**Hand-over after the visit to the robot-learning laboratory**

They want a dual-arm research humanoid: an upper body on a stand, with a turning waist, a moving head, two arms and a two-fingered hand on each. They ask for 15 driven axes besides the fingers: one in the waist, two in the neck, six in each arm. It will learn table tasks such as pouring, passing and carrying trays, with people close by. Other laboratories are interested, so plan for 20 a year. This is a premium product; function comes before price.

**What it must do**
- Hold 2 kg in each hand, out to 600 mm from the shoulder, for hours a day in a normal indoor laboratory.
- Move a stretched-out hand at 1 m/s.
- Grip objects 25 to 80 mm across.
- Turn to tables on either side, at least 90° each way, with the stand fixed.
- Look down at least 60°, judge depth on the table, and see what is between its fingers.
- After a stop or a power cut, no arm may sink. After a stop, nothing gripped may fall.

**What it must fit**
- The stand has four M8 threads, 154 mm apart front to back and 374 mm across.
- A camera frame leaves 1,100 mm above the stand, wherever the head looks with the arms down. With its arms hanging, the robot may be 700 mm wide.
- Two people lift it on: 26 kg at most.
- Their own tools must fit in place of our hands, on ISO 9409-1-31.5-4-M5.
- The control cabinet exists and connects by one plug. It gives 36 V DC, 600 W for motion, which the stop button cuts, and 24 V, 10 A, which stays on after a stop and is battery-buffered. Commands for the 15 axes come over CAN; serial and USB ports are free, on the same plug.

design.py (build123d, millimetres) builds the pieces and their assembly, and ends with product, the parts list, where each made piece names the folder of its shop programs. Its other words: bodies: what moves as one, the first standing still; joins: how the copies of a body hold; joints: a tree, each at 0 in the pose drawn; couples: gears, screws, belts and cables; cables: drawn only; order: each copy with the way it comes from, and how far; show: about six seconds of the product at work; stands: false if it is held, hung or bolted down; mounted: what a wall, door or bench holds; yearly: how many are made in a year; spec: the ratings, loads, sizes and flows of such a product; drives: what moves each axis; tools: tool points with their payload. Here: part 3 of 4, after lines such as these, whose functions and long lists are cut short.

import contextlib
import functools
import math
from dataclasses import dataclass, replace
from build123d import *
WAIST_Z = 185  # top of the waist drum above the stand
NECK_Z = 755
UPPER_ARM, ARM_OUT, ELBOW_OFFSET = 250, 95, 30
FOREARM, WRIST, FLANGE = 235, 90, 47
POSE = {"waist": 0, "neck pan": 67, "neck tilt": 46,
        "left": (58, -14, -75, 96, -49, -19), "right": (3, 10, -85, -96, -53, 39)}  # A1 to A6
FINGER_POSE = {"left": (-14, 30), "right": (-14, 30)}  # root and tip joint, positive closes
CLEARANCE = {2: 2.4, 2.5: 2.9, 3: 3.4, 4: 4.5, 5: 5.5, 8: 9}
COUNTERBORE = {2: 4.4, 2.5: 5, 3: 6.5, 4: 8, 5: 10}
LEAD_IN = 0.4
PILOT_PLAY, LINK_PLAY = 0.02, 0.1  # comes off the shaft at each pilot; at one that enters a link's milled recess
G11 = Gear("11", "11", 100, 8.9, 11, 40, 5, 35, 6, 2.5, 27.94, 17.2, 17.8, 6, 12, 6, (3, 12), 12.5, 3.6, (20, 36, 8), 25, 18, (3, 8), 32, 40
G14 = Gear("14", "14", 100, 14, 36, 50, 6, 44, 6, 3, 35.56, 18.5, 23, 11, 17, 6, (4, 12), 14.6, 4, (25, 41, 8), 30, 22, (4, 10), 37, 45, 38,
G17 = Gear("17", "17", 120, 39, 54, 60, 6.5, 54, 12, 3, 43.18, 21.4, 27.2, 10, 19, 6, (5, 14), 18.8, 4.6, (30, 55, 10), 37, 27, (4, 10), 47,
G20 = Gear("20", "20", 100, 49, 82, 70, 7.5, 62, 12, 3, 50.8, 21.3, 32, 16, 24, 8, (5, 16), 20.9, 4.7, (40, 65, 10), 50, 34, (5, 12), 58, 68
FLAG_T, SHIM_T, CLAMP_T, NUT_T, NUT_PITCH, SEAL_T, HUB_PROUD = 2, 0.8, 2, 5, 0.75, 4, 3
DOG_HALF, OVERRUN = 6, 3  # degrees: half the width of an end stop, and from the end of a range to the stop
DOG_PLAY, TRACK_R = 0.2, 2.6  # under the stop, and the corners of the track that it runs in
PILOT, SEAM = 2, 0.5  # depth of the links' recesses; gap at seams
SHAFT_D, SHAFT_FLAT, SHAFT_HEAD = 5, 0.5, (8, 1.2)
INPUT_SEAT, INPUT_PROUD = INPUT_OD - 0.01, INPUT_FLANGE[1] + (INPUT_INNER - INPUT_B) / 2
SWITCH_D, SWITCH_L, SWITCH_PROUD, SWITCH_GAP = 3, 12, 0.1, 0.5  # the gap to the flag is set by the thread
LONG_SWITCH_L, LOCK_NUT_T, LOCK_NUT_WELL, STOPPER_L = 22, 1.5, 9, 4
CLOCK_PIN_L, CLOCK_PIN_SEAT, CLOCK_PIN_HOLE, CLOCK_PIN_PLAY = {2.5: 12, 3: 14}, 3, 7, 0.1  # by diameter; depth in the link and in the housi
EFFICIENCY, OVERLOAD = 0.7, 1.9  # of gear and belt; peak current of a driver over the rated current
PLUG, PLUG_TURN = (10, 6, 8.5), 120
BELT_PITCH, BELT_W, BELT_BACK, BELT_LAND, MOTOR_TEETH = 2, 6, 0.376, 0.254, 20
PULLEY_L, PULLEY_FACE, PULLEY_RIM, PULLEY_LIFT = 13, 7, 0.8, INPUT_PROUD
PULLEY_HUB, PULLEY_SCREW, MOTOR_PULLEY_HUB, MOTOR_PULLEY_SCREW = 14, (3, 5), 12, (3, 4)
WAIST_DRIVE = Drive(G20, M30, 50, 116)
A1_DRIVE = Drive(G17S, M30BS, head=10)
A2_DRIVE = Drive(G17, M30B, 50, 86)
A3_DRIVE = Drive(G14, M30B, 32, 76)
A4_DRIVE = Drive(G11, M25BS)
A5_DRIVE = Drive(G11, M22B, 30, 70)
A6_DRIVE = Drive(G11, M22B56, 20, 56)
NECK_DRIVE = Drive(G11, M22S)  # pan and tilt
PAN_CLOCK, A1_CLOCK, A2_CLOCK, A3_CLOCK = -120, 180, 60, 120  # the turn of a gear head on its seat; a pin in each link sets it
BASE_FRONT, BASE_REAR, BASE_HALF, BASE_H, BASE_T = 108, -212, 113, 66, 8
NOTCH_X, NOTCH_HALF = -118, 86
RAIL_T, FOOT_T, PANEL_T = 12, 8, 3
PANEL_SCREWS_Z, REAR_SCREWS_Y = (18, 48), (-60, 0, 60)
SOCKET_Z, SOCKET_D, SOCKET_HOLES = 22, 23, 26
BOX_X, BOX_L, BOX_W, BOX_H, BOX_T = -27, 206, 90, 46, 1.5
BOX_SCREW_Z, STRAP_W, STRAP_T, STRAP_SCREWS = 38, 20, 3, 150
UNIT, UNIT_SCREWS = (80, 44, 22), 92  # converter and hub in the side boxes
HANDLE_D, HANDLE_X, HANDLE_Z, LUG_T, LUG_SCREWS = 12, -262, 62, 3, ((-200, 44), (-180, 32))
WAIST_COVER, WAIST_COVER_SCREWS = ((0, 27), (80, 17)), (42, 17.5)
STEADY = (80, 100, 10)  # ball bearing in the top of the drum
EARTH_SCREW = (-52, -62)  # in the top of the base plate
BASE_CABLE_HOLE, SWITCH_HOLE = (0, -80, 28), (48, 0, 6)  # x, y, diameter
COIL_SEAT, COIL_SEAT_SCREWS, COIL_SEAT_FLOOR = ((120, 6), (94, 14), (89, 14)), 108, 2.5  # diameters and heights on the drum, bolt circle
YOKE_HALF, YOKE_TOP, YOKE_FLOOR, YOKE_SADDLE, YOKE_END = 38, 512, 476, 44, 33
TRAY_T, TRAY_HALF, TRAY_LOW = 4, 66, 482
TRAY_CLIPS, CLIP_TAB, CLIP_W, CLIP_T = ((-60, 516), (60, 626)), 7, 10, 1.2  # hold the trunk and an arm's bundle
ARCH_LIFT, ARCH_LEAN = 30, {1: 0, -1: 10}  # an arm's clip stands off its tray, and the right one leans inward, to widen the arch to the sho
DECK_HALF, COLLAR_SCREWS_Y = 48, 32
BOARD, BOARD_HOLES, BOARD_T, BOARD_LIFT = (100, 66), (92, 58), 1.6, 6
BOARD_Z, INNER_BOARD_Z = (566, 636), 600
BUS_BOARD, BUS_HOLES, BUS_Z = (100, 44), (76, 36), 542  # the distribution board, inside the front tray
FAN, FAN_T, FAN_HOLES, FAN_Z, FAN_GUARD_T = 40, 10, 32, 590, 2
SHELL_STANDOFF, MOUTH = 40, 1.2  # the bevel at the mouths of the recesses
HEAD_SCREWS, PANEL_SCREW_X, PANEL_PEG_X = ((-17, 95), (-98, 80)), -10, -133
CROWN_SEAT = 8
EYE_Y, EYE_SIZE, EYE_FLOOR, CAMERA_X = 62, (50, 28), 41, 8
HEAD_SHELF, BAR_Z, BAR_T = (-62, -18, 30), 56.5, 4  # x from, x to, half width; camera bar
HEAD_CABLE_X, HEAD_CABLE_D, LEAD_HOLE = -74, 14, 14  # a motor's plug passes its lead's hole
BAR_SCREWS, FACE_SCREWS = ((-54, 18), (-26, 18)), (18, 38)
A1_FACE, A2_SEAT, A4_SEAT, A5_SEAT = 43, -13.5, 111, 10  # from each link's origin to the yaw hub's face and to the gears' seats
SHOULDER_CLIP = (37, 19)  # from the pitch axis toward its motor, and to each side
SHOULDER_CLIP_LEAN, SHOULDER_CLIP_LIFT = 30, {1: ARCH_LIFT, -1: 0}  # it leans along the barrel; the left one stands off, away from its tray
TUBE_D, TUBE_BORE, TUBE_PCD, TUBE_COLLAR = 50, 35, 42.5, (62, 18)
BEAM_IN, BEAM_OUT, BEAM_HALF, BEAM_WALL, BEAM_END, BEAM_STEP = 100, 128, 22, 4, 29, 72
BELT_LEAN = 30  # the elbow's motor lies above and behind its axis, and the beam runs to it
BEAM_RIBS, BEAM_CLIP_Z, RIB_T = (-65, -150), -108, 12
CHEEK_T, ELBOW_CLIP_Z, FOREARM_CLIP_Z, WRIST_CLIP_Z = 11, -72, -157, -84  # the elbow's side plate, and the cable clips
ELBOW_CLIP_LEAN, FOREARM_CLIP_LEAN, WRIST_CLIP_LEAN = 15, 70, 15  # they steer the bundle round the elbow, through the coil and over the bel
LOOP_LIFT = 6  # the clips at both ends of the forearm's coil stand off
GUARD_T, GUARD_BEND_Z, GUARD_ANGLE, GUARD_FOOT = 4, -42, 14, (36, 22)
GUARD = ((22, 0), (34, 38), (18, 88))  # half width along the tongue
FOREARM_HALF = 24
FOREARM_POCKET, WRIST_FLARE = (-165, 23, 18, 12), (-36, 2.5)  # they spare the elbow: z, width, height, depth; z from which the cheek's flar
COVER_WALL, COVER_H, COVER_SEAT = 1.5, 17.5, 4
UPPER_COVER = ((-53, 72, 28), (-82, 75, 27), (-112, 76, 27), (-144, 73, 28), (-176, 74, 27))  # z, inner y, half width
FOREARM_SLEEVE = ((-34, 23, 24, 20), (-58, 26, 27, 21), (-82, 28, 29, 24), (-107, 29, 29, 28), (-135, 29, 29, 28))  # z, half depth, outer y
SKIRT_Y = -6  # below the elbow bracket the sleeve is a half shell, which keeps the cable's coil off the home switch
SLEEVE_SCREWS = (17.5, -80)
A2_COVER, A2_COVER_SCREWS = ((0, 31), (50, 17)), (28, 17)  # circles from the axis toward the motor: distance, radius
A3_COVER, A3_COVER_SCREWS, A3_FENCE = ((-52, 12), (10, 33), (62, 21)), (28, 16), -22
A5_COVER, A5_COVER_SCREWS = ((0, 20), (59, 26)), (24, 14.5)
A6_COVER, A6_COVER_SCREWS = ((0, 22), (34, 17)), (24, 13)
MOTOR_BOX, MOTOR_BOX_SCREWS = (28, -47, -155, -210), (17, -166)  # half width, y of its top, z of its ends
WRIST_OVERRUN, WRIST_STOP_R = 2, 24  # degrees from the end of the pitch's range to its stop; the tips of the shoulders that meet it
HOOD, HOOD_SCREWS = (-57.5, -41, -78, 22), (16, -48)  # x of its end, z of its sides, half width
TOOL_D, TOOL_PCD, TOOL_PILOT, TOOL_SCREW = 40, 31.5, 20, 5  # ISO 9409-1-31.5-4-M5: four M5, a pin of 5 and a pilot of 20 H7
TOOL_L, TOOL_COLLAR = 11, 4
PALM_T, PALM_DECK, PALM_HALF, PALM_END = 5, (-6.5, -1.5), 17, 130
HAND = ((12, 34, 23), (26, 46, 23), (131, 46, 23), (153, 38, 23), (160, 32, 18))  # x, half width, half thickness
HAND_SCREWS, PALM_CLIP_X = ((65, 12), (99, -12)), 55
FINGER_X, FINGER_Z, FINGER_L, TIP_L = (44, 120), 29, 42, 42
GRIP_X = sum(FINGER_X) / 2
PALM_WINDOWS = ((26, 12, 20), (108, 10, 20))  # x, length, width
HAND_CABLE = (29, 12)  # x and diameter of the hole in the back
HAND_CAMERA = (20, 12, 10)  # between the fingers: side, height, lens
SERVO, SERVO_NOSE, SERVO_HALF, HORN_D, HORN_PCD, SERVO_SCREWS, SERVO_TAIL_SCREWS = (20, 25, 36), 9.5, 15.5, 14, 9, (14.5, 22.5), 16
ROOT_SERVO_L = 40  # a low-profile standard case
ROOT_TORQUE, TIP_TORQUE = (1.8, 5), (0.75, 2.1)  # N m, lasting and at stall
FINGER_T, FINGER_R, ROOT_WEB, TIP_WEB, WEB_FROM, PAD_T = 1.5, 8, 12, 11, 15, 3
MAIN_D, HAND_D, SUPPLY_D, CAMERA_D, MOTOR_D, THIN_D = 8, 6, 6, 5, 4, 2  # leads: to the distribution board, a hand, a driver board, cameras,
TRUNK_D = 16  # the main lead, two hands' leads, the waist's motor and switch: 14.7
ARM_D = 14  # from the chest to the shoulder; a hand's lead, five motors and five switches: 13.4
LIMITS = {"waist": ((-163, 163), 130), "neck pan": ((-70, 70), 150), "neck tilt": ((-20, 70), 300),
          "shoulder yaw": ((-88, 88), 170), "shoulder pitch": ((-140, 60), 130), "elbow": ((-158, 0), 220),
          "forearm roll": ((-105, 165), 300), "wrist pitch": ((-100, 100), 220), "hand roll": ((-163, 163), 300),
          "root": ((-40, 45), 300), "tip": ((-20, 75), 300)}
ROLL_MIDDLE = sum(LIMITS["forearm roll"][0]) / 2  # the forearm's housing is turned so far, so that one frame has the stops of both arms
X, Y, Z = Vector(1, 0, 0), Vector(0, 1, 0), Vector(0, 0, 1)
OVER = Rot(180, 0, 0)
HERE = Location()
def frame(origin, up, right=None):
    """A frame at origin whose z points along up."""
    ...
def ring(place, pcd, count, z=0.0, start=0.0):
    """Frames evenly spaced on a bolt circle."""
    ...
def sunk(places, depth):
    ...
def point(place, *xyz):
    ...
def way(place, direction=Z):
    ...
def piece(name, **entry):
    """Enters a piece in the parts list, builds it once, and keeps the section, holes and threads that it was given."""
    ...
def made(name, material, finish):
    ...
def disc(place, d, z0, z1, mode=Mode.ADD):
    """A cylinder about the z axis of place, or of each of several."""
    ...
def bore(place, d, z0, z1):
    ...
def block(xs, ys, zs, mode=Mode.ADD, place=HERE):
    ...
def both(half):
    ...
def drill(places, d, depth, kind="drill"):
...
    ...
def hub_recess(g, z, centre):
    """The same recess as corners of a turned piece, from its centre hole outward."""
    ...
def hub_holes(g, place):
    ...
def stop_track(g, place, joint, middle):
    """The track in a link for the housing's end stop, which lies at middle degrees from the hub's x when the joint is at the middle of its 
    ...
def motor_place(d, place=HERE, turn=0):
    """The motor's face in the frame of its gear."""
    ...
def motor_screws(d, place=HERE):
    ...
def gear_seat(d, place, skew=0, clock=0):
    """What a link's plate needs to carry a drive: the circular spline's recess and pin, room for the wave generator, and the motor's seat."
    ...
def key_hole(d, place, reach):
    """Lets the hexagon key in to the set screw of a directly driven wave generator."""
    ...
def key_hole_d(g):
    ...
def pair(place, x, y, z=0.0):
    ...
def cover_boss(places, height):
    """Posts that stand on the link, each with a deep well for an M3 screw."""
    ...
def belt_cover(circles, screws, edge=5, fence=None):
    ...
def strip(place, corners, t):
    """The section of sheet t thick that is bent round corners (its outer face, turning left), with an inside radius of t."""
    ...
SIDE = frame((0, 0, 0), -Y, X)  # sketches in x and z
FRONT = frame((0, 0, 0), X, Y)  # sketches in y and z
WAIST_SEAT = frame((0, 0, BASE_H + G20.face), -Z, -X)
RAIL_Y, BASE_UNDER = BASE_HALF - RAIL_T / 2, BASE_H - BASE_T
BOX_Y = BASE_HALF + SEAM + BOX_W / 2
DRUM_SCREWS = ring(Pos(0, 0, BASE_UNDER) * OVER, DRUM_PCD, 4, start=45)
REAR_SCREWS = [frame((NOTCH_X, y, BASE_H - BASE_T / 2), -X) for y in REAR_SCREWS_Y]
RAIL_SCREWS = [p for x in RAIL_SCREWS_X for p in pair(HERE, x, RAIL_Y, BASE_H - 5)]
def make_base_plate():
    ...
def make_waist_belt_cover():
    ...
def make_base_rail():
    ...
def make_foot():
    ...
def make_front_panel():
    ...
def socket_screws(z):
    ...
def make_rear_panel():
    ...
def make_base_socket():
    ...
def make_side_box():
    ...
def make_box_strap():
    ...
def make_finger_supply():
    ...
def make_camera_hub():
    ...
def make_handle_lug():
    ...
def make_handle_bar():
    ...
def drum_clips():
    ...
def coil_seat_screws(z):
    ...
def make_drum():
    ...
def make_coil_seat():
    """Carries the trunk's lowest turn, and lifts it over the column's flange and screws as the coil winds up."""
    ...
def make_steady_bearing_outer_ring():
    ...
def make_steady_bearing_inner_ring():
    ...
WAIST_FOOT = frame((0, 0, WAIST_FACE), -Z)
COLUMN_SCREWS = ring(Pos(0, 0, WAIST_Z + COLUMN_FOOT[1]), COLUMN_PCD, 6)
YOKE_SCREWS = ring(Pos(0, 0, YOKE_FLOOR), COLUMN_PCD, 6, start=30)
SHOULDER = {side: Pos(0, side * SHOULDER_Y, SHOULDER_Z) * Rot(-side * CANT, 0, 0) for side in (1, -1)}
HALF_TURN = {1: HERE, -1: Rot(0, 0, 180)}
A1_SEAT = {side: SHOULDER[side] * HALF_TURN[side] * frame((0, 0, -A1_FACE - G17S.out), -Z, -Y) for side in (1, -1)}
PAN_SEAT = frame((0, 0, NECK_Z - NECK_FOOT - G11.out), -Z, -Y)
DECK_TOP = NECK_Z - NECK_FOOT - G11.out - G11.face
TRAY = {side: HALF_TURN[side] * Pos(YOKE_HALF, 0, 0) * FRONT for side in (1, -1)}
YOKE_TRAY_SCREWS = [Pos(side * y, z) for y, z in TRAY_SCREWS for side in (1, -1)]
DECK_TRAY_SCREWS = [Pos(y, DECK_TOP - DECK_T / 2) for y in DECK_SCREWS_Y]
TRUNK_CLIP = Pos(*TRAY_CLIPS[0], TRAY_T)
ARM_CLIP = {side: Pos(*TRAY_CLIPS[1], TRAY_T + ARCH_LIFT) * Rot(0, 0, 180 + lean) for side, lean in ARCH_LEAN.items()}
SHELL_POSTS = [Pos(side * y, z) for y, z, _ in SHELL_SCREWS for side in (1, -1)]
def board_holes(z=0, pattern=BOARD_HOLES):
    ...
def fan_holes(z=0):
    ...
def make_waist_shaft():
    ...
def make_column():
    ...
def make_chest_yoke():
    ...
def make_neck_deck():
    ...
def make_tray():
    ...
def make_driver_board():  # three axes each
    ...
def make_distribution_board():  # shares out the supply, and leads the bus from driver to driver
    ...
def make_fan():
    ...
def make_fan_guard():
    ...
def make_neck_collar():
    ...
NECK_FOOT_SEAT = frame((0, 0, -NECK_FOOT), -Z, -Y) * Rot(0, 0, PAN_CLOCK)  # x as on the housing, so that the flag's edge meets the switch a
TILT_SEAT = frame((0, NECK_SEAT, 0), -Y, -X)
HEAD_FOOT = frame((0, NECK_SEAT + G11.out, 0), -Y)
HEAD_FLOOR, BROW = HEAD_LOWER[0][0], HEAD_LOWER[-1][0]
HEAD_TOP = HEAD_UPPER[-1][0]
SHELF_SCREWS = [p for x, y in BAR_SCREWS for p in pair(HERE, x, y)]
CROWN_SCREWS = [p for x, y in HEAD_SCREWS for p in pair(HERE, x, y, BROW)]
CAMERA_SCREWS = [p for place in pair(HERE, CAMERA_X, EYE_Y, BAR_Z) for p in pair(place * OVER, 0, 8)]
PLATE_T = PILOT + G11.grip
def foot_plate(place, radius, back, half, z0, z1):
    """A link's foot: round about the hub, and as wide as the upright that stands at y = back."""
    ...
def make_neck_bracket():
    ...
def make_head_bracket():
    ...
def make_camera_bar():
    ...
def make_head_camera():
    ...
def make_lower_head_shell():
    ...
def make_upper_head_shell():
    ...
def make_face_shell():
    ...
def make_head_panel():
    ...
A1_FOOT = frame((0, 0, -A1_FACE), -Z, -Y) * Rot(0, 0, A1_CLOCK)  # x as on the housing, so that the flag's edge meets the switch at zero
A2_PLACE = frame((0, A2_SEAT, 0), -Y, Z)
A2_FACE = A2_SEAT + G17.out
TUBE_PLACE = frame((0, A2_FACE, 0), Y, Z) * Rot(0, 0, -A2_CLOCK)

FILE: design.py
A3_SEAT = BEAM_OUT - G14.top
A3_PLACE = {side: frame((0, A3_SEAT, -UPPER_ARM), Y, Z) * Rot(0, 0, -side * BELT_LEAN) for side in (1, -1)}
A3_MOTOR = motor_place(A3_DRIVE, A3_PLACE[1]).position
BEAM_L = math.hypot(A3_MOTOR.X, A3_MOTOR.Z)
BEAM = {side: Rot(0, side * math.degrees(math.asin(-A3_MOTOR.X / BEAM_L)), 0) for side in (1, -1)}
A3_FACE = A3_SEAT - G14.out - ARM_OUT  # in the elbow's frame
A4_PLACE = {side: frame((-ELBOW_OFFSET, 0, -A4_SEAT), Z, -X) for side in (1, -1)}
A3_FOOT = {side: frame((0, side * A3_FACE, 0), Y * side, Z) * Rot(0, 0, side * A3_CLOCK) for side in (1, -1)}
A4_FOOT = frame((0, 0, -A4_SEAT - G11.out), Z)
A5_PLACE = frame((0, A5_SEAT, -FOREARM), Y, Z)
A5_FOOT = frame((0, A5_SEAT - G11.out, 0), Y, Z)
A6_PLACE = frame((G11.out - FLANGE, 0, -WRIST), X, Z)
BEAM_SCREWS = ring(TUBE_PLACE, TUBE_PCD, 6, BEAM_IN + PILOT - A2_FACE)
GUARD_SCREWS = [frame((x, BEAM_OUT, BEAM_RIBS[0]), Y) for x in both(9)]
UPPER_COVER_SCREWS = [frame((0, BEAM_IN, z), -Y) for z in BEAM_RIBS]
MOTOR_BOX_POSTS = [frame((x, A5_SEAT + G11.face, MOTOR_BOX_SCREWS[1]), -Y) for x in both(MOTOR_BOX_SCREWS[0])]
FOREARM_POST = {side: frame((side * FOREARM_HALF, A5_SEAT + (G11.face + G11.top) / 2, FOREARM_CLIP_Z), X * side, -Y) for side in (1, -1)}  # one for each sense of the coil
FOREARM_CLIP = {side: post * Pos(0, 0, LOOP_LIFT) * Rot(0, 0, side * FOREARM_CLIP_LEAN) for side, post in FOREARM_POST.items()}
WRIST_POST = frame((G11.out - FLANGE + (G11.face + G11.top) / 2, G11.barrel / 2, WRIST_CLIP_Z), Y, X)
WRIST_CLIP = {side: WRIST_POST * HALF_TURN[side] * Rot(0, 0, -side * WRIST_CLIP_LEAN) for side in (1, -1)}
HOOD_POSTS = [frame((G11.out - FLANGE + G11.face, y, HOOD_SCREWS[1]), -X) for y in both(HOOD_SCREWS[0])]


def shoulder_post(side):
    """On the inner face of the bracket, behind the pitch motor."""
    return frame((-side * SHOULDER_CLIP[1], A2_SEAT - G17.face, SHOULDER_CLIP[0]), Y, X * side)


def shoulder_clip(side):
    return shoulder_post(side) * Pos(0, 0, SHOULDER_CLIP_LIFT[side]) * Rot(0, 0, side * SHOULDER_CLIP_LEAN)


def beam_clip(side):
    return BEAM[side] * frame((0, BEAM_IN, BEAM_CLIP_Z), -Y, X * side)


def elbow_post(side):
    return frame((-ELBOW_OFFSET, side * (A3_FACE + PILOT - CHEEK_T), ELBOW_CLIP_Z), -Y * side, X)


def elbow_clip(side):
    return elbow_post(side) * Pos(0, 0, LOOP_LIFT) * Rot(0, 0, side * ELBOW_CLIP_LEAN)


def sleeve_posts(side):
    return [frame((x - ELBOW_OFFSET, side * (A3_FACE + PILOT), SLEEVE_SCREWS[1]), Y * side) for x in both(SLEEVE_SCREWS[0])]


@made("Shoulder bracket", STRONG, BLACK)
def make_shoulder_bracket():
    r, low, inner, half = G17.barrel / 2, -A1_FACE - PILOT, A2_SEAT - G17.face, 25
    with BuildPart() as bracket:
        rise(lobes(A2_PLACE, [(0, r), (A2_DRIVE.span, 19)], G17.face), A2_PLACE, G17.top - G17.face)
        rise(outline(A2_PLACE, [(low, half), (low + 10, half, 12), (-9.5, r - 1.4), (-9.5, 1.4 - r), (low + 10, -half, 12), (low, -half)], G17.face), A2_PLACE, G17.top - G17.face)
        foot_plate(HERE, 23, inner, half, low, G17.grip - A1_FACE)
        hub_seat(G17, A1_FOOT)
        gear_seat(A2_DRIVE, A2_PLACE, clock=A2_CLOCK)
        tap(pair(A2_PLACE, *A2_COVER_SCREWS, G17.top) + [shoulder_post(side) for side in (1, -1)], 3, 7)
    return bracket.part


@made("Shoulder belt cover", NYLON, MATT)
def make_shoulder_belt_cover():
    return belt_cover(A2_COVER, A2_COVER_SCREWS, 8)


@made("Shoulder tube", ALU, BLACK)
def make_shoulder_tube():
    """z = 0 is the hub's face."""
    (collar, long), end, pilot, c = TUBE_COLLAR, BEAM_IN + PILOT - A2_FACE, TUBE_D - LINK_PLAY, LEAD_IN
    with BuildPart() as tube:
        revolve(turned([*hub_recess(G17, 0, 16), (collar - 2, -PILOT), (collar, 1 - PILOT), (collar, long - 3), (collar - 6, long), (pilot, long), (pilot, end - c), (pilot - 2 * c, end), (TUBE_BORE, end), (TUBE_BORE, G17.grip)]), Axis.Z)
        hub_holes(G17, OVER)
        pin, *screws = ring(Pos(0, 0, end), TUBE_PCD, 6)
        dowel_hole(pin, 4, 4.5)
        tap(screws, 4, 9.2)
    return tube.part


def upper_arm(side):
    inward, step, deep = BEAM[side] * frame((0, BEAM_IN, 0), Y, Z), BEAM_STEP - UPPER_ARM, BEAM_OUT - BEAM_IN
    elbow_end = A3_PLACE[side] * Pos(0, 0, BEAM_IN - A3_SEAT)
    with BuildPart() as beam:
        with BuildSketch(Plane(inward)) as plan:
            with Locations((-BEAM_L / 2, 0)):
                Rectangle(BEAM_L, 2 * BEAM_HALF)
            Circle(BEAM_END)
            add(lobes(inward.inverse() * elbow_end, [(0, BEAM_END), (A3_DRIVE.span, BEAM_HALF)]))
            neck = [v for v in plan.vertices() if abs(abs(v.Y) - BEAM_HALF) < 0.01]
            fillet([v for v in neck if v.X > 1 - BEAM_L], 30)
        extrude(amount=deep)
        block(both(3 * BEAM_END), (BEAM_IN, A3_SEAT + G14.face), (step, -UPPER_ARM - 2 * BEAM_END), Mode.SUBTRACT, BEAM[side])
        edges = (-BEAM_END + 4, BEAM_RIBS[0], BEAM_CLIP_Z, BEAM_RIBS[1], step - 2)
        for z0, z1 in zip(edges, edges[1:]):
            rise(rounded(inward * Pos((z0 + z1) / 2, 0), z0 - z1 - RIB_T, 2 * (BEAM_HALF - BEAM_WALL), 6.5), inward, deep - BEAM_WALL, Mode.SUBTRACT)
        bore(inward, TUBE_D, 0, PILOT)
        bore(inward, 30, 0, deep)
        pin, *screws = BEAM_SCREWS
        drill(sunk([pin], -12), 4, 12, "ream")
        drill(sunk(screws, -12), CLEARANCE[4], 12)
        counterbore(sunk(BEAM_SCREWS, PILOT - deep), 4, deep - PILOT - 12)
        gear_seat(A3_DRIVE, A3_PLACE[side], clock=side * A3_CLOCK)
        tap(pair(A3_PLACE[side], *A3_COVER_SCREWS, G14.top) + [BEAM[side] * p for p in GUARD_SCREWS + UPPER_COVER_SCREWS] + [beam_clip(side)], 3, 7)
    return beam.part


@made("Left upper arm", ALU, BLACK)
def make_left_upper_arm():
    return upper_arm(1)


@made("Right upper arm", ALU, BLACK)
def make_right_upper_arm():
    return upper_arm(-1)


def guard_tongue():
    """From the end of the bend outward."""
    half = [(*GUARD[0], 0), (*GUARD[1], 45), (*GUARD[2], 19)]
    return half + [(-x, y, r) for x, y, r in half[::-1]]


def guard_root():
    """From the start of the bend down the arm."""
    long, half = GUARD_FOOT
    return [(half, 0, 0), (-half, 0, 0), (6 - half, -long, 8), (half - 6, -long, 8)]


@made("Shoulder guard", SHEET, GREY)
def make_shoulder_guard():
    """The root lies on z = 0; the bend starts at y = 0."""
    axis, half = Axis((0, 0, 2 * GUARD_T), X), GUARD_FOOT[1]
    tongue = Pos(0, 0, 2 * GUARD_T) * Rot(GUARD_ANGLE, 0, 0) * Pos(0, 0, -2 * GUARD_T)
    with BuildPart() as guard:
        rise(outline(HERE, guard_root()), HERE, GUARD_T)
        revolve(outline(SIDE, [(half, 0), (half, GUARD_T), (-half, GUARD_T), (-half, 0)]), axis, GUARD_ANGLE)
        rise(outline(tongue, guard_tongue()), tongue, GUARD_T)
        bore([Pos(p.position.X, BEAM_RIBS[0] - GUARD_BEND_Z) for p in GUARD_SCREWS], CLEARANCE[3], 0, GUARD_T)
    return guard.part


def trough(rows, inset=0.0):
    """The rounded sections (z, x from, x to, y from, y to, radius) for a loft along z; the room in it runs out at both ends."""
    past = [(1 if k == 0 else -1 if k == len(rows) - 1 else 0) * bool(inset) for k in range(len(rows))]
    return [rounded(Pos((x0 + x1) / 2, (y0 + y1) / 2, z + p), x1 - x0 - 2 * inset, y1 - y0 - 2 * inset, r - inset) for (z, x0, x1, y0, y1, r), p in zip(rows, past)]


@made("Upper arm cover", NYLON, MATT)
def make_upper_arm_cover():
    rows = [(z, -half, half, y, BEAM_OUT + 30, 20) for z, y, half in UPPER_COVER]
    with BuildPart() as cover:
        loft(trough(rows))
        loft(trough(rows, COVER_WALL), mode=Mode.SUBTRACT)
        with BuildPart():
            disc(UPPER_COVER_SCREWS, 9, 0, 40)
            loft(trough(rows, COVER_WALL / 2), mode=Mode.INTERSECT)
        block(both(50), (BEAM_OUT - 1, 200), (0, -UPPER_ARM), Mode.SUBTRACT)
        bore(UPPER_COVER_SCREWS, CLEARANCE[3], 0, COVER_SEAT)
        bore(UPPER_COVER_SCREWS, 6.2, COVER_SEAT, 40)
    return cover.part

@made("Elbow guard", NYLON, "#333538 paint")
def make_elbow_guard():
    return belt_cover(A3_COVER, A3_COVER_SCREWS, 9, A3_FENCE)


def elbow_bracket():
    r, x, low, inner = G11.barrel / 2, -ELBOW_OFFSET, G11.face - A4_SEAT, A3_FACE + PILOT
    with BuildPart() as bracket:
        rise(outline(SIDE, [(x - r, low), (x + r, low), (x + r, -52, 12), (29, 8, 19), (-10, 28, 19), (x - r, -45, 30)], -inner), SIDE, CHEEK_T)
        foot_plate(Pos(x, 0), r, inner, r, low, A4_DRIVE.top - A4_SEAT)
    return bracket.part


def elbow(side):
    blank = elbow_bracket()
    with BuildPart() as bracket:
        add(blank if side > 0 else blank.mirror(Plane.XZ))
        hub_seat(G14, A3_FOOT[side])
        counterbore(link_holes(G14, A3_FOOT[side], PILOT - CHEEK_T), G14.link_screw[0], CHEEK_T - PILOT - G14.grip)
        gear_seat(A4_DRIVE, A4_PLACE[side], side * ROLL_MIDDLE)
        key_hole(A4_DRIVE, A4_PLACE[side] * Rot(0, 0, 90 + 90 * side), G11.barrel / 2)
        tap(sleeve_posts(side) + [elbow_post(side)], 3, 7)
    return bracket.part


@made("Left elbow bracket", STRONG, BLACK)
def make_left_elbow_bracket():
    return elbow(1)


@made("Right elbow bracket", STRONG, BLACK)
def make_right_elbow_bracket():
    return elbow(-1)


@made("Forearm sleeve", NYLON, MATT)
def make_forearm_sleeve():
    """About the forearm's axis; it stands on the bracket's side plate."""
    floor = A3_FACE + PILOT
    rows = [(z, -half, half, floor - 30, y, r) for z, half, y, r in FOREARM_SLEEVE]
    posts = [Pos(ELBOW_OFFSET, 0) * p for p in sleeve_posts(1)]
    with BuildPart() as sleeve:
        loft(trough(rows))
        loft(trough(rows, COVER_WALL), mode=Mode.SUBTRACT)
        with BuildPart():
            disc(posts, 8.6, 0, 60)
            loft(trough(rows, COVER_WALL / 2), mode=Mode.INTERSECT)
        block(both(50), (floor - 40, floor), (0, -FOREARM), Mode.SUBTRACT)
        block(both(50), (floor - 40, SKIRT_Y), (G11.face - A4_SEAT + 2, -FOREARM), Mode.SUBTRACT)
        bore(posts, CLEARANCE[3], 0, COVER_SEAT)
        bore(posts, 6.2, COVER_SEAT, 60)
        bore(frame((0, 0, (motor_place(A4_DRIVE, A4_PLACE[1]) * motor_socket(A4_DRIVE.motor)).position.Z), X), LEAD_HOLE, -40, 40)
    return sleeve.part


@made("Forearm frame", ALU, BLACK)
def make_forearm_frame():
    r, high, inner = FOREARM_HALF, PILOT - A4_SEAT - G11.out, A5_SEAT + G11.face
    with BuildPart() as link:
        disc(A5_PLACE, 2 * r, G11.face, G11.top)
        block(both(r), (inner, A5_SEAT + G11.top), (high, -FOREARM))
        foot_plate(HERE, r - 1, inner, r, high - PLATE_T, high)
        hub_seat(G11, A4_FOOT)
        stop_track(G11, A4_FOOT, "forearm roll", 180)
        gear_seat(A5_DRIVE, A5_PLACE)
        z, width, height, depth = FOREARM_POCKET
        rise(rounded(SIDE * Pos(0, z, -inner), width, height, 6.5), SIDE, -depth, Mode.SUBTRACT)
        tap(pair(A5_PLACE, *A5_COVER_SCREWS, G11.top) + MOTOR_BOX_POSTS, 3, 7)
        tap(list(FOREARM_POST.values()), 3, 7)
    return link.part


@made("Forearm belt cover", NYLON, "#2c2d31 plastic")
def make_forearm_belt_cover():
    return belt_cover(A5_COVER, A5_COVER_SCREWS, 9)


def hood(place, width, height, depth, radius):
    """An open box with rounded edges that stands on place."""
    for inset, mode in ((0, Mode.ADD), (COVER_WALL, Mode.SUBTRACT)):
        with BuildPart() as box:
            rise(rounded(HERE, width - 2 * inset, height - 2 * inset, radius - inset), HERE, depth - inset)
            fillet(box.edges().group_by(Axis.Z)[-1], 3.5 - inset)
        add(box.part.moved(place), mode=mode)


@made("Forearm motor cover", NYLON, MATT)
def make_forearm_motor_cover():
    half, top, z0, z1 = MOTOR_BOX
    inner = A5_SEAT + G11.face
    with BuildPart() as cover:
        hood(frame((0, inner, (z0 + z1) / 2), -Y), 2 * half, z0 - z1, inner - top, 5)
        cover_boss(MOTOR_BOX_POSTS, inner - top - 1)
        bore(motor_place(A5_DRIVE, A5_PLACE, PLUG_TURN) * motor_socket(A5_DRIVE.motor), LEAD_HOLE, 0, 40)
    return cover.part


@made("Wrist link", ALU, BLACK)
def make_wrist_link():
    """Two shoulders on its cheek meet the end stop of the wrist's pitch, before the covers meet."""
    r, outer, x0, x1 = G11.barrel / 2, A5_SEAT - G11.out - G11.grip, G11.out - FLANGE + G11.face, G11.out - FLANGE + G11.top
    near, far = HOOD[1] + 3, -WRIST - r
    slant = math.radians(LIMITS["wrist pitch"][0][1] + WRIST_OVERRUN + DOG_HALF - 90)
    shoulder = [(WRIST_STOP_R * math.cos(slant), -WRIST_STOP_R * math.sin(slant), 1), (17, -17 * math.tan(slant), TRACK_R), (17, 17, 16.5)]
    nose = shoulder + [(-x, z, corner) for x, z, corner in shoulder[::-1]]
    with BuildPart() as link:
        rise(outline(SIDE, [(x1, far), (x1, -34, 10), *nose, (-17, -28, 20), (-30, -56, 20), (-16, far, 8)], -outer - PLATE_T), SIDE, PLATE_T)
        z, t = WRIST_FLARE
        rise(outline(FRONT, [(outer + t, z, 6.5), (outer + t, far), (0, far), (0, z)], x0), FRONT, -r, Mode.SUBTRACT)
        rise(outline(FRONT, [(outer, near), (outer, far), (r, far, r), (r, near, 8)], x0), FRONT, x1 - x0)
        hub_seat(G11, A5_FOOT)
        gear_seat(A6_DRIVE, A6_PLACE)
        tap(pair(A6_PLACE, *A6_COVER_SCREWS, G11.top) + HOOD_POSTS, 3, 7)
        tap([WRIST_POST], 3, 4.5)
    return link.part


@made("Wrist belt cover", NYLON, MATT)
def make_wrist_belt_cover():
    return belt_cover(A6_COVER, A6_COVER_SCREWS)


@made("Wrist hood", NYLON, MATT)
def make_wrist_hood():
    end, z0, z1, half = HOOD
    face = G11.out - FLANGE + G11.face
    with BuildPart() as cover:
        hood(frame((face, 0, (z0 + z1) / 2), -X), 2 * half + 2, z0 - z1, face - end, 5)
        cover_boss(HOOD_POSTS, face - end - 1)
        bore(A6_PLACE, G11.barrel + 2, -60, 10)
        bore(motor_place(A6_DRIVE, A6_PLACE, -PLUG_TURN) * motor_socket(A6_DRIVE.motor), LEAD_HOLE, 0, 40)
    return cover.part


# ======== Hand
TOOL_PLACE = frame((0, 0, 0), X, Z)
TOOL_SCREWS = ring(TOOL_PLACE, TOOL_PCD, 4, TOOL_L, 45)
TOOL_PIN = TOOL_PLACE * Pos(TOOL_PCD / 2, 0, TOOL_L)
FINGER_ROOTS = (Pos(FINGER_X[0], 0, FINGER_Z), Pos(FINGER_X[1], 0, FINGER_Z) * Rot(0, 0, 180))  # x of each points at the other
HORN_SCREWS = [frame((x, side * SERVO_HALF, 0), Y * side) for x in both(HORN_PCD / 2) for side in (1, -1)]
ROOT_HORN_SCREWS = HORN_SCREWS + [Rot(0, 90, 0) * p for p in HORN_SCREWS]
CASE_SCREWS = [frame((0, side * SERVO_HALF, -z), Y * side) for z in SERVO_SCREWS for side in (1, -1)]
HAND_POSTS = {side: [frame((x, side * y, PALM_DECK[side > 0]), Z * side) for x, y in HAND_SCREWS] for side in (1, -1)}
HAND_CAMERA_SCREWS = pair(Pos(GRIP_X, 0, PALM_DECK[0]) * OVER, 0, 7)
PALM_CLIP = frame((PALM_CLIP_X, HAND_D / 2 + CLIP_TAB, PALM_DECK[0]), -Z, Y)


def tail_screws(long=ROOT_SERVO_L):
    return pair(Pos(0, 0, SERVO_NOSE - long) * OVER, 0, SERVO_TAIL_SCREWS / 2)


@made("Tool flange", ALU, BLACK)
def make_tool_flange():
    c, collar = LEAD_IN, TOOL_COLLAR - PILOT
    with BuildPart() as flange:
        revolve(turned([*hub_recess(G11, 0, 10), (G11.barrel, -PILOT), (G11.barrel, collar), (TOOL_D, collar), (TOOL_D, TOOL_L), (TOOL_PILOT + 2 * c, TOOL_L), (TOOL_PILOT, TOOL_L - c), (TOOL_PILOT, G11.grip)]), Axis.Z)
        bore(link_holes(G11, OVER), COUNTERBORE[G11.link_screw[0]], G11.grip, TOOL_L)  # the pilot bears on the lands between the screws' heads
        hub_holes(G11, OVER)
        stop_track(G11, OVER, "hand roll", 0)
        tap(ring(HERE, TOOL_PCD, 4, TOOL_L, 45), TOOL_SCREW, 8.2)
        dowel_hole(Pos(TOOL_PCD / 2, 0, TOOL_L), TOOL_SCREW, TOOL_SCREW + 0.5)
    return flange.part


@made("Palm", ALU, BLACK)
def make_palm():
    low, high = PALM_DECK
    half = [(TOOL_L + PALM_T, TOOL_D / 2, 0), (TOOL_L + PALM_T + 12, PALM_HALF, 20), (PALM_END, PALM_HALF, 6)]
    with BuildPart() as palm:
        disc(TOOL_PLACE, TOOL_D, TOOL_L, TOOL_L + PALM_T)
        disc(TOOL_PLACE, TOOL_PILOT - PILOT_PLAY, TOOL_L - PILOT, TOOL_L)
        rise(outline(HERE, half + [(x, -y, r) for x, y, r in half[::-1]], low), HERE, high - low)
        for x, long, wide in PALM_WINDOWS:
            rise(rounded(Pos(x, 0, low), long, wide, 3.5), HERE, high - low, Mode.SUBTRACT)
        drill([p * OVER for p in TOOL_SCREWS], CLEARANCE[TOOL_SCREW], PALM_T)
        drill([TOOL_PIN * OVER], TOOL_SCREW, PALM_T, "ream")
        drill([root * p * Pos(0, 0, high - low) for root in FINGER_ROOTS for p in tail_screws()] + HAND_CAMERA_SCREWS, CLEARANCE[2.5], high - low)
        tap(HAND_POSTS[1] + HAND_POSTS[-1] + [PALM_CLIP], 3, high - low, through=True)
    return palm.part


def hand_cover(side):
    def rows(inset):
        return [rounded(Pos(min(x, HAND[-1][0] - inset), 0, 0) * FRONT, 2 * (half - inset), 2 * (thick - inset), 10 - inset) for x, half, thick in HAND]
    with BuildPart() as cover:
        loft(rows(0), ruled=True)
        loft(rows(COVER_WALL), ruled=True, mode=Mode.SUBTRACT)
        block((0, 200), both(60), (side * SEAM / 2, -side * 60), Mode.SUBTRACT)
        cover_boss(HAND_POSTS[side], HAND[2][2] - side * PALM_DECK[side > 0] - 1)
        if side > 0:
            for x in FINGER_X:
                rise(rounded(Pos(x, 0, 10), SERVO[0] + 5, 2 * SERVO_HALF + 9, 3), HERE, 20, Mode.SUBTRACT)
            bore(Pos(GRIP_X, 0), 13, 10, 30)
        else:
            bore(Pos(HAND_CABLE[0], 0), HAND_CABLE[1], -10, -30)  # the arm's cable
    return cover.part


@made("Palm cover", NYLON, "#151517 paint")
def make_palm_cover():
    return hand_cover(1)


@made("Hand back", NYLON, "#151517 paint")
def make_hand_back():
    return hand_cover(-1)


@piece("Hand camera", bought="USB camera 20 x 20 x 12 with M12 lens, 5 V, 1 W", material="aluminium", finish="black plastic", grams=14)
def make_hand_camera():
    side, high, lens = HAND_CAMERA
    with BuildPart() as camera:
        rise(rounded(HERE, side, side, 2), HERE, high)
        disc(HERE, 12, high, high + lens)
        tap(pair(OVER, 0, 7), 2.5, 4)
    return camera.part


TIP_SERVO = f"serial bus servo {SERVO[2]} x 20 x 25, steel gears, 12 V, {TIP_TORQUE[1]} N m at stall"
ROOT_SERVO = f"brushless serial bus servo {ROOT_SERVO_L} x 20 x 25, steel gears, metal case, 12 V, {ROOT_TORQUE[1]} N m at stall"


def servo_case(long):
    width, thick, _ = SERVO
    with BuildPart() as case:
        rise(rounded(SIDE * Pos(0, SERVO_NOSE - long / 2, -thick / 2), width, long, 2), SIDE, thick)
        disc(CASE_SCREWS, 5.5, thick / 2 - SERVO_HALF - 1, 0)
        bore(SIDE, 6.1, -thick, thick)
        tap(CASE_SCREWS, 2, 5.5)
        tap(tail_screws(long), 2.5, 6)
    return case.part


def servo_horn(holes):
    """The horn on one side and the idler on the other."""
    with BuildPart() as horn:
        disc(SIDE, 6, -SERVO_HALF, SERVO_HALF)
        disc([SIDE, SIDE * OVER], HORN_D, SERVO[1] / 2 + 0.1, SERVO_HALF)
        tap(holes, 2, SERVO_HALF - SERVO[1] / 2 - 0.1, through=True)
    return horn.part


@piece("Finger servo", bought=TIP_SERVO, material="PA6-GF30", finish="black plastic", grams=32)
def make_finger_servo():
    return servo_case(SERVO[2])


@piece("Servo horn", bought=TIP_SERVO, material="aluminium", finish="black plastic", grams=4)
def make_servo_horn():
    return servo_horn(HORN_SCREWS)


@piece("Root servo", bought=ROOT_SERVO, material="aluminium", finish=BLACK, grams=58)
def make_root_servo():
    return servo_case(ROOT_SERVO_L)


@piece("Root servo horn", bought=ROOT_SERVO, material="aluminium", finish=BLACK, grams=4)
def make_root_servo_horn():
    return servo_horn(ROOT_HORN_SCREWS)


def root_cheek():
    """Corners (x, z) of a cheek whose web lies toward -x."""
    r, end = FINGER_R, FINGER_L - SERVO_SCREWS[0] + 3.5
    return [(-ROOT_WEB, WEB_FROM), (-r, WEB_FROM), (-r, -r, r - 0.5), (r, -r, r - 0.5), (r, end, 3), (-ROOT_WEB, end)]


def tip_cheek():
    r = FINGER_R
    return [(-TIP_WEB, WEB_FROM), (-4.5, WEB_FROM), (-r, 2, 6), (-r, -r, 6), (r, -r, r - 0.5), (r, 10, 10), (-1, TIP_L, 2), (-TIP_WEB, TIP_L)]


def finger_link(cheek, web, holes):
    y, far = SERVO_HALF + FINGER_T, 3 * FINGER_R
    with BuildPart() as link:
        rise(strip(Pos(0, 0, -far), [(far, y), (-web, y), (-web, -y), (far, -y)], FINGER_T), HERE, far + TIP_L)
        rise(outline(SIDE, cheek, -y), SIDE, 2 * y, Mode.INTERSECT)
        bore(holes, CLEARANCE[2], 0, FINGER_T)
    return link.part


@made("Finger root", SHEET, BLACK)
def make_finger_root():
    return finger_link(root_cheek(), ROOT_WEB, ROOT_HORN_SCREWS + [Pos(0, 0, FINGER_L) * p for p in CASE_SCREWS])


@made("Finger tip", SHEET, BLACK)
def make_finger_tip():
    return finger_link(tip_cheek(), TIP_WEB, HORN_SCREWS)


PAD = (TIP_L - WEB_FROM - 1, 2 * (SERVO_HALF - FINGER_T) - 1)


@made("Finger pad", "rubber NBR", "black rubber")
def make_finger_pad():
    with BuildPart() as pad:
        rise(rounded(HERE, *PAD, 3), HERE, PAD_T)
    return pad.part


# ======== Assembly: where each copy stands, and in which order it goes on
# All screws in metal, and the ring nuts, go in with threadlocker; both faces of each circular spline and each direct motor's face get liquid gasket.
COPIES, BODIES, FRAMES = {}, {"base": []}, {"base": Rot(0, 0, -90)}
JOINS, JOINTS, COUPLES, DRIVES, ORDER, TOOLS, CABLES = [], [], [], [], [], [], []
PLUGS, SWITCHES, BOARDS = {}, {}, {}  # where the leads end
_benches = [ORDER]


def stand(what, body, place):
    name = getattr(what, "piece", what)
    COPIES.setdefault(name, []).append(place)
    BODIES.setdefault(body, []).append(f"{name}-{len(COPIES[name])}")
    return BODIES[body][-1]


def step(names, come, travel=60, **more):
    _benches[-1].append({"put": names, "from": come, "travel": travel, **more} if _benches[-1] else {"put": names})
    return names


def put(what, body, place, come=None, travel=60):
    """One copy; unless told otherwise it comes down its own z axis."""
    return step([stand(what, body, place)], come or way(place), travel)[0]


def screws(what, body, places, travel=40):
    """Copies that go in down their own z axes, those that point the same way in one step."""
    ways = {}
    for p in places:
        ways.setdefault(tuple(round(v, 4) + 0 for v in way(p)), (way(p), []))[1].append(stand(what, body, p))
    return [name for come, names in ways.values() for name in step(names, come, travel)]


def slip_in(what, body, place, lift, aside):
    """A screw that is brought over its hole from one side."""
    _benches[-1].append({"put": [stand(what, body, place)], "path": [[round(lift * v, 4) for v in way(place)], [round(60 * v, 4) for v in aside]]})


def unit(parts, come, travel=60):
    """The parts of one bought unit: (piece, body, place)."""
    return step([stand(*part) for part in parts], come, travel)


@contextlib.contextmanager
def bench(name, come, travel=80):
    """What is put inside is built aside first, and then goes on as one."""
    _benches.append([])
    yield
    ORDER.append({"group": name, "steps": _benches.pop()})
    step(["@" + name], come, travel)


def join(a, b, how):
    JOINS.append([a, b, how])


def hinge(name, on, moves, place, axis=Z, **more):
    JOINTS.append(dict(name=name, type="hinge", on=on, moves=moves, at=point(place), axis=way(place, axis), **more))


def axis(name, on, moves, place, about, angle, limits):
    FRAMES[moves] = place * Rot(*(about * angle))
    hinge(name, on, moves, place, about, range=[limit - angle for limit in limits])
    return FRAMES[moves]


def within(place, places):
    return [place * p for p in places]


def gear_head(name, g, fixed, seat, moving, foot, sensor):
    """Housing, output bearing, hub and gear; seat is the spline's seat, with x toward its pin, and foot the hub's face."""
    turning = foot * Pos(0, 0, g.out)
    down, f = way(seat, -Z), g.family
    switch = seat * switch_place(g, g.room - 2 * SWITCH_PROUD)
    SWITCHES[name] = fixed, switch * Pos(0, 0, LONG_SWITCH_L if sensor is make_long_home_switch else SWITCH_L)
    with bench(name + " gear head", down):
        barrel = put(f"Housing {g.size}", fixed, seat)
        low = Pos(0, 0, -g.shoulder - g.bearing[2])
        outer, inner = unit([(f"Bearing {f} outer ring", fixed, seat * low), (f"Bearing {f} inner ring", moving, turning * low)], down)
        nut = put(f"Ring nut {f}", fixed, seat * Pos(0, 0, -g.mouth), down)
        join(put(f"Lip seal {f}", fixed, seat * Pos(0, 0, -g.mouth), down), nut, "press")
        output = put(f"Hub {f}", moving, foot, down)
        size = g.link_screw[0]
        join(put(dowel(size), moving, link_holes(g, foot, size + 0.5)[0], down), output, "press")
        put(f"Shim {f}", moving, turning * Pos(0, 0, -g.shoulder))
        put(f"Flag ring {f}", moving, turning * Pos(0, 0, SHIM_T - g.shoulder))
        cup = put(f"Flexspline {g.size}", moving, turning)
        put(f"Clamp ring {f}", moving, turning * Pos(0, 0, boss_t(g) - g.cup))
        screws(cap_screw(*g.cup_screw), moving, cup_screws(g, boss_t(g) + CLAMP_T - g.cup, turning))
        put(f"Circular spline {g.size}", fixed, seat)
        with bench(name + " home switch", way(switch), 30):  # the nut goes on over the switch's tip
            put(sensor, fixed, switch)
            put(make_lock_nut, fixed, seat * switch_place(g, lock_nut_seat(g)), way(switch, -Z), 30)
    return cup


def lock(body, place, z, d, length):
    """A set screw on the flat of a shaft."""
    return put(set_screw(d, length), body, place * radial(z, SHAFT_D - 2 * SHAFT_FLAT + 2 * length), travel=50)


def drive(name, d, fixed, plate, seat, moving, foot, speed, turn=0, key=0, clock=0, skew=0, reach=G11.barrel / 2, sensor=make_home_switch):
    """Fits motor, belt and gear head to the link's plate, and enters the joint's gearing."""
    g, m = d.gear, d.motor
    up, down, face = way(seat), way(seat, -Z), motor_place(d, seat, turn)
    rotor, shaft = name + " rotor", name + (" input" if d.belt else " rotor")
    spun, clocked = seat * Rot(0, 0, key), seat * Rot(0, 0, skew + clock)
    pin = CLOCK_PIN_L[g.screw]
    join(put(dowel(g.screw, pin), fixed, clock_pin(g, g.width + CLOCK_PIN_SEAT - pin, clocked), down, 20), plate, "press")
    if d.belt:
        low = seat * Pos(0, 0, g.width + g.plug_h + INPUT_PROUD) * OVER
        for place in (low, seat * Pos(0, 0, d.top)):
            outer, inner = unit([(make_input_bearing_outer_ring, fixed, place), (make_input_bearing_inner_ring, shaft, place)], way(place), 30)
            join(outer, plate, "press")
        with bench(name + " input shaft", down, 50):
            put(f"Input shaft {g.family}", shaft, seat)
            plug = put(f"Wave generator {g.size}", shaft, seat)
            lock(shaft, seat, plug_screw_z(g), *set_screw_size(g.plug_d))
        turned_rotor = Location(face.position, seat.orientation)
    else:
        turned_rotor = Location(face.position, spun.orientation) * Rot(0, 180, 0)
    with bench(name + " motor", way(face, -Z), 90):
        motor = unit([(f"Motor {m.size}", fixed, face), (f"Rotor {m.size}", rotor, turned_rotor)], up)
        join(put(make_motor_plug, fixed, face * motor_socket(m), travel=20), motor[0], "press")  # pushed in and latched
    PLUGS[name] = fixed, face * motor_socket(m) * Pos(0, 0, PLUG[2] + 0.5)
    screws((cap_screw if d.belt else button_screw)(m.screw, 6), fixed, motor_screws(d, seat))  # low heads beside a wave generator
    if not d.belt:
        plug = put(f"Wave generator {g.size}", shaft, spun, down)
        put(make_end_screw, shaft, spun * OVER)
        lock(shaft, spun, plug_screw_z(g), *set_screw_size(g.plug_d))
        join(put(stopper(key_hole_d(g)), fixed, spun * radial(plug_screw_z(g), 2 * reach - 1), travel=20), plate, "press")  # keeps the grease in
    cup = gear_head(name, g, fixed, clocked, moving, foot, sensor)
    screw, places = cap_screw(g.screw, int(d.head + 6)), spline_screws(g, d.head, Rot(0, 0, skew))
    if skew:  # one lies under the motor's plug
        for p in places:
            slip_in(screw, fixed, seat * p, d.head + 10, way(seat, X * math.copysign(1, p.position.X)))
    else:
        screws(screw, fixed, within(seat, places))
    hinge(shaft, fixed, shaft, seat)
    sense = round(Vector(up).dot(Vector(next(j["axis"] for j in JOINTS if j["name"] == name))))
    COUPLES.append({"follows": shaft, "drive": name, "ratio": -sense * g.ratio, "between": [plug, cup], "unit": True})
    if d.belt:
        wheels = []
        for body, wheel, screw, x in ((rotor, make_motor_pulley, MOTOR_PULLEY_SCREW, d.span), (shaft, f"Pulley {d.teeth}", PULLEY_SCREW, 0)):
            place = seat * Pos(x, 0, d.top + PULLEY_LIFT)
            wheels.append(put(wheel, body, place, travel=30))
            lock(body, place, PULLEY_SCREW_Z, *screw)
        # The belt is laid round the flanged pulley and slid onto the plain one with the motor slid in.
        # Then the motor is drawn out and its screws are tightened, beside the pulley and between the belt's runs.
        belt = stand(f"Belt {d.belt * BELT_PITCH}", fixed, seat * Pos(0, 0, d.top + PULLEY_LIFT + PULLEY_RIM + PULLEY_FACE / 2))
        _benches[-1].append({"put": [belt], "in_place": "wound"})
        hinge(rotor, fixed, rotor, seat * Pos(d.span, 0, d.top))
        COUPLES.append({"follows": rotor, "drive": shaft, "between": wheels, "belt": belt})
    torque = m.torque * d.ratio * EFFICIENCY
    DRIVES.append({"joint": name, "by": motor, "rated": round(min(torque, g.rated), 1), "peak": round(min(OVERLOAD * torque, g.peak)), "speed": speed, "brake": bool(m.brake)})


def bolt(g, body, foot):
    screws(cap_screw(*g.link_screw), body, link_holes(g, foot, -g.grip)[1:])


def cover(make, body, place, posts, come=None):
    put(make, body, place, come)
    screws(cap_screw(3, 10), body, sunk(posts, -COVER_SEAT), 70)


def belt_guard(make, body, d, seat, posts):
    top = seat * Pos(0, 0, d.top)
    cover(make, body, top, pair(top, *posts))


def clip(d, body, place, lift=0):
    if lift:
        put(standoff(lift), body, place * Pos(0, 0, -lift))
    put(cable_clip(d), body, place)
    put(button_screw(3, 6), body, place * Pos(0, 0, 2 * CLIP_T))


def build_base():
    at, body = FRAMES["base"], "base"
    chest = axis("waist", body, "chest", at, Z, POSE["waist"], LIMITS["waist"][0])
    plate = put(make_base_plate, body, at)
    drive("waist", WAIST_DRIVE, body, plate, at * WAIST_SEAT, "chest", chest * WAIST_FOOT, LIMITS["waist"][1], turn=-PLUG_TURN)
    join(put(cable_bush(BASE_CABLE_HOLE[2], BASE_T), body, at * Pos(*BASE_CABLE_HOLE[:2], BASE_H)), plate, "press")
    put(button_screw(5, 12), body, at * Pos(*EARTH_SCREW, BASE_H))
    belt_guard(make_waist_belt_cover, body, WAIST_DRIVE, at * WAIST_SEAT, WAIST_COVER_SCREWS)
    put(make_waist_shaft, "chest", chest)
    bolt(G20, "chest", chest * WAIST_FOOT)
    put(make_drum, body, at, travel=140)
    place = Pos(0, 0, WAIST_Z - STEADY[2])
    outer, inner = unit([(make_steady_bearing_outer_ring, body, at * place), (make_steady_bearing_inner_ring, "chest", chest * place)], way(at))
    join(outer, "Drum-1", "press")
    screws(cap_screw(4, 16), body, within(at, DRUM_SCREWS))
    for place in drum_clips():
        clip(TRUNK_D, body, at * place)
    for side in (1, -1):
        rail = at * Pos(0, side * RAIL_Y, 0)
        put(make_base_rail, body, rail, way(at, -Z))
        put(make_foot, body, at if side > 0 else at * Pos(0, 0, FOOT_T) * OVER, way(at, -Z))
    screws(cap_screw(5, 60), body, within(at, RAIL_SCREWS), 70)
    front = at * Pos(BASE_FRONT - PANEL_T, 0, 0) * FRONT
    put(make_front_panel, body, front)
    screws(cap_screw(4, 10), body, [front * Pos(y, z, PANEL_T) for y in both(RAIL_Y) for z in PANEL_SCREWS_Z])
    rear = at * frame((NOTCH_X, 0, 0), -X, -Y)
    put(make_rear_panel, body, rear, travel=120)
    screws(button_screw(3, 8), body, sunk(within(at, REAR_SCREWS), -PANEL_T))
    put(make_base_socket, body, rear * Pos(0, SOCKET_Z, PANEL_T), travel=120)
    screws(button_screw(3, 6), body, within(rear * Pos(0, SOCKET_Z, PANEL_T), socket_screws(3)))
    for side, inside in ((1, make_finger_supply), (-1, make_camera_hub)):
        lug = at * Pos(0, side * (BASE_HALF + LUG_T / 2) + LUG_T / 2, 0) * SIDE
        put(make_handle_lug, body, lug, way(at, Y * side))
        screws(button_screw(4, 10), body, [at * frame((x, side * (BASE_HALF + LUG_T), z), Y * side) for x, z in LUG_SCREWS])
        box = at * Pos(BOX_X, side * BOX_Y, 0) * HALF_TURN[side]
        put(make_box_strap, body, box)
        screws(button_screw(4, 10), body, [box * Pos(u, 0, FOOT_T + STRAP_T) for u in both(STRAP_SCREWS / 2)])
        put(inside, body, box * Pos(0, 0, FOOT_T + STRAP_T))
        screws(button_screw(3, 8), body, [box * Pos(u, 0, FOOT_T + STRAP_T + 3.5) for u in both(UNIT_SCREWS / 2)])
        put(make_side_box, body, box)
        screws(button_screw(3, 6), body, [box * frame((end * BOX_L / 2, 0, BOX_SCREW_Z), X * end) for end in (1, -1)])
    put(make_handle_bar, body, at * frame((HANDLE_X, 0, HANDLE_Z), Y), way(at, -X))
    screws(button_screw(5, 12), body, [at * frame((HANDLE_X, side * (BASE_HALF + LUG_T), HANDLE_Z), Y * side) for side in (1, -1)])


ARMS = {"left": 1, "right": -1}
ARM_JOINTS = ("shoulder yaw", "shoulder pitch", "elbow", "forearm roll", "wrist pitch", "hand roll")
ARM_LINKS = ("shoulder", "upper arm", "elbow link", "forearm", "wrist", "hand")


def arm_axes(arm):
    side, on = ARMS[arm], "chest"
    offsets = (SHOULDER[side], HERE, Pos(0, side * ARM_OUT, -UPPER_ARM), Pos(-ELBOW_OFFSET, 0, 0), Pos(0, 0, -FOREARM), Pos(-FLANGE, 0, -WRIST))
    for joint, link, offset, about, angle in zip(ARM_JOINTS, ARM_LINKS, offsets, (Z, Y, Y, Z, Y, X), POSE[arm]):
        limits = sorted(side * v for v in LIMITS[joint][0]) if joint == "forearm roll" else LIMITS[joint][0]
        axis(f"{arm} {joint}", on, f"{arm} {link}", FRAMES[on] * offset, about, angle, limits)
        on = f"{arm} {link}"
    for link in ARM_LINKS[:2]:  # these take the left arm's pieces, turned
        FRAMES[f"{arm} {link}"] *= HALF_TURN[side]
    FRAMES[f"{arm} hand"] *= HALF_TURN[-1]


def board(name, place, make=make_driver_board, pattern=BOARD_HOLES):
    BOARDS[name] = place * Pos(0, 0, BOARD_LIFT + BOARD_T)
    screws(standoff(BOARD_LIFT), "chest", within(place, board_holes(0, pattern)))
    put(make, "chest", place * Pos(0, 0, BOARD_LIFT))
    screws(button_screw(3, 5), "chest", within(BOARDS[name], board_holes(0, pattern)))

def build_chest():
    at, body = FRAMES["chest"], "chest"
    neck = axis("neck pan", body, "neck", at * Pos(0, 0, NECK_Z), Z, POSE["neck pan"], LIMITS["neck pan"][0])
    axis("neck tilt", "neck", "head", neck, Y, POSE["neck tilt"], LIMITS["neck tilt"][0])
    put(make_column, body, at)
    for place in within(at, COLUMN_SCREWS):
        slip_in(cap_screw(5, 16), body, place, 30, way(place, X))
    put(make_coil_seat, "base", FRAMES["base"], travel=300)
    screws(cap_screw(3, 8), "base", within(FRAMES["base"], coil_seat_screws(COIL_SEAT_FLOOR)))
    with bench("yoke", way(at)):
        yoke = put(make_chest_yoke, body, at)
        for arm, side in ARMS.items():
            arm_axes(arm)
            drive(f"{arm} shoulder yaw", A1_DRIVE, body, yoke, at * A1_SEAT[side], f"{arm} shoulder", FRAMES[f"{arm} shoulder"] * A1_FOOT, LIMITS["shoulder yaw"][1], clock=A1_CLOCK, reach=YOKE_END, sensor=make_long_home_switch)
    screws(cap_screw(5, 20), body, within(at, YOKE_SCREWS), 60)


def build_trays():
    at, body, neck = FRAMES["chest"], "chest", FRAMES["neck"]
    for side in (1, -1):
        tray, name = at * TRAY[side], "front" if side > 0 else "rear"
        with bench(name + " tray", way(tray)):
            put(make_tray, body, tray)
            for level, z in zip(("low", "high"), BOARD_Z):
                board(f"{name} {level}", tray * Pos(0, z, TRAY_T))
            if side > 0:
                board("distribution", tray * Pos(0, BUS_Z) * OVER, make_distribution_board, BUS_HOLES)
                fan = tray * Pos(0, FAN_Z) * OVER
                put(make_fan, body, fan)
                put(make_fan_guard, body, fan * Pos(0, 0, FAN_T))
                screws(cap_screw(3, 16), body, within(fan * Pos(0, 0, FAN_T + FAN_GUARD_T), fan_holes()))
                clip(TRUNK_D, body, tray * TRUNK_CLIP)
            else:
                board("inner", tray * Pos(0, INNER_BOARD_Z) * OVER)
            clip(ARM_D, body, tray * ARM_CLIP[side], ARCH_LIFT)
            screws(standoff(SHELL_STANDOFF), body, within(tray * Pos(0, 0, TRAY_T), SHELL_POSTS))
        screws(cap_screw(4, 12), body, within(tray * Pos(0, 0, TRAY_T), YOKE_TRAY_SCREWS))
    with bench("neck deck", way(at), 120):
        deck = put(make_neck_deck, body, at)
        drive("neck pan", NECK_DRIVE, body, deck, at * PAN_SEAT, "neck", neck * NECK_FOOT_SEAT, LIMITS["neck pan"][1], clock=PAN_CLOCK, reach=YOKE_HALF)
    screws(cap_screw(4, 12), body, [at * tray * Pos(0, 0, TRAY_T) * p for tray in TRAY.values() for p in DECK_TRAY_SCREWS])
    cover(make_neck_collar, body, at, pair(at, 0, COLLAR_SCREWS_Y, DECK_TOP))


def build_head():
    neck, at, body = FRAMES["neck"], FRAMES["head"], "head"
    bracket = put(make_neck_bracket, "neck", neck)
    bolt(G11, "neck", neck * NECK_FOOT_SEAT)
    drive("neck tilt", NECK_DRIVE, "neck", bracket, neck * TILT_SEAT, body, at * HEAD_FOOT, LIMITS["neck tilt"][1], key=180)
    put(make_head_bracket, body, at, way(at, Y))
    bolt(G11, body, at * HEAD_FOOT)
    with bench("lower head shell", way(at)):
        shell = put(make_lower_head_shell, body, at)
        for insert in screws(make_insert, body, within(at, CROWN_SCREWS)):
            join(insert, shell, "press")  # knurled, and sunk in hot
    with bench("camera bar", way(at)):
        put(make_camera_bar, body, at * Pos(0, 0, BAR_Z))
        screws(make_head_camera, body, pair(at, CAMERA_X, EYE_Y, BAR_Z + BAR_T))
        screws(button_screw(3, 8), body, within(at, CAMERA_SCREWS))
    screws(cap_screw(3, 16), body, sunk(within(at, SHELF_SCREWS), -BAR_Z - BAR_T))
    put(make_face_shell, body, at, way(at, X), 100)
    for side, place in zip((1, -1), pair(at, *FACE_SCREWS, HEAD_FLOOR)):
        slip_in(button_screw(3, 10), body, place * OVER, 14, way(at, Y * side))
    with bench("upper head shell", way(at)):
        shell = put(make_upper_head_shell, body, at)
        join(put(make_insert, body, at * Pos(PANEL_SCREW_X, 0, HEAD_TOP)), shell, "press")  # knurled, and sunk in hot
    screws(button_screw(3, 12), body, sunk(within(at, CROWN_SCREWS), -CROWN_SEAT))
    put(make_head_panel, body, at)
    put(button_screw(3, 6), body, at * Pos(PANEL_SCREW_X, 0, HEAD_TOP + 2))


def build_finger(arm, number, root):
    hand, name = f"{arm} hand", f"{arm} finger {number}"
    near, far = name + " root link", name + " tip link"
    first = axis(name + " root", hand, near, root, Y, FINGER_POSE[arm][0], LIMITS["root"][0])
    knuckle = first * Pos(0, 0, FINGER_L)
    second = axis(name + " tip", near, far, knuckle, Y, FINGER_POSE[arm][1], LIMITS["tip"][0])
    through = lambda place, holes: sunk(within(place, holes), -FINGER_T)
    with bench(name, way(root)):
        servo = unit([(make_finger_servo, near, knuckle), (make_servo_horn, far, second)], way(knuckle))
        DRIVES.append({"joint": name + " tip", "by": servo, "rated": TIP_TORQUE[0], "peak": TIP_TORQUE[1], "speed": LIMITS["tip"][1]})
        tip = put(make_finger_tip, far, second * HALF_TURN[-1], way(second, X))
        screws(cap_screw(2, 4), far, through(second, HORN_SCREWS))
        join(put(make_finger_pad, far, second * frame((TIP_WEB, 0, (WEB_FROM + TIP_L) / 2), X, Z)), tip, "glue")
        put(make_finger_root, near, first, way(first, -X))
        screws(cap_screw(2, 6), near, through(knuckle, CASE_SCREWS))
        servo = unit([(make_root_servo, hand, root), (make_root_servo_horn, near, first)], way(first, -Z))
        DRIVES.append({"joint": name + " root", "by": servo, "rated": ROOT_TORQUE[0], "peak": ROOT_TORQUE[1], "speed": LIMITS["root"][1]})
        screws(cap_screw(2, 4), near, through(first, ROOT_HORN_SCREWS))
    screws(cap_screw(2.5, 10), hand, sunk(within(root, tail_screws()), PALM_DECK[0] - PALM_DECK[1]))
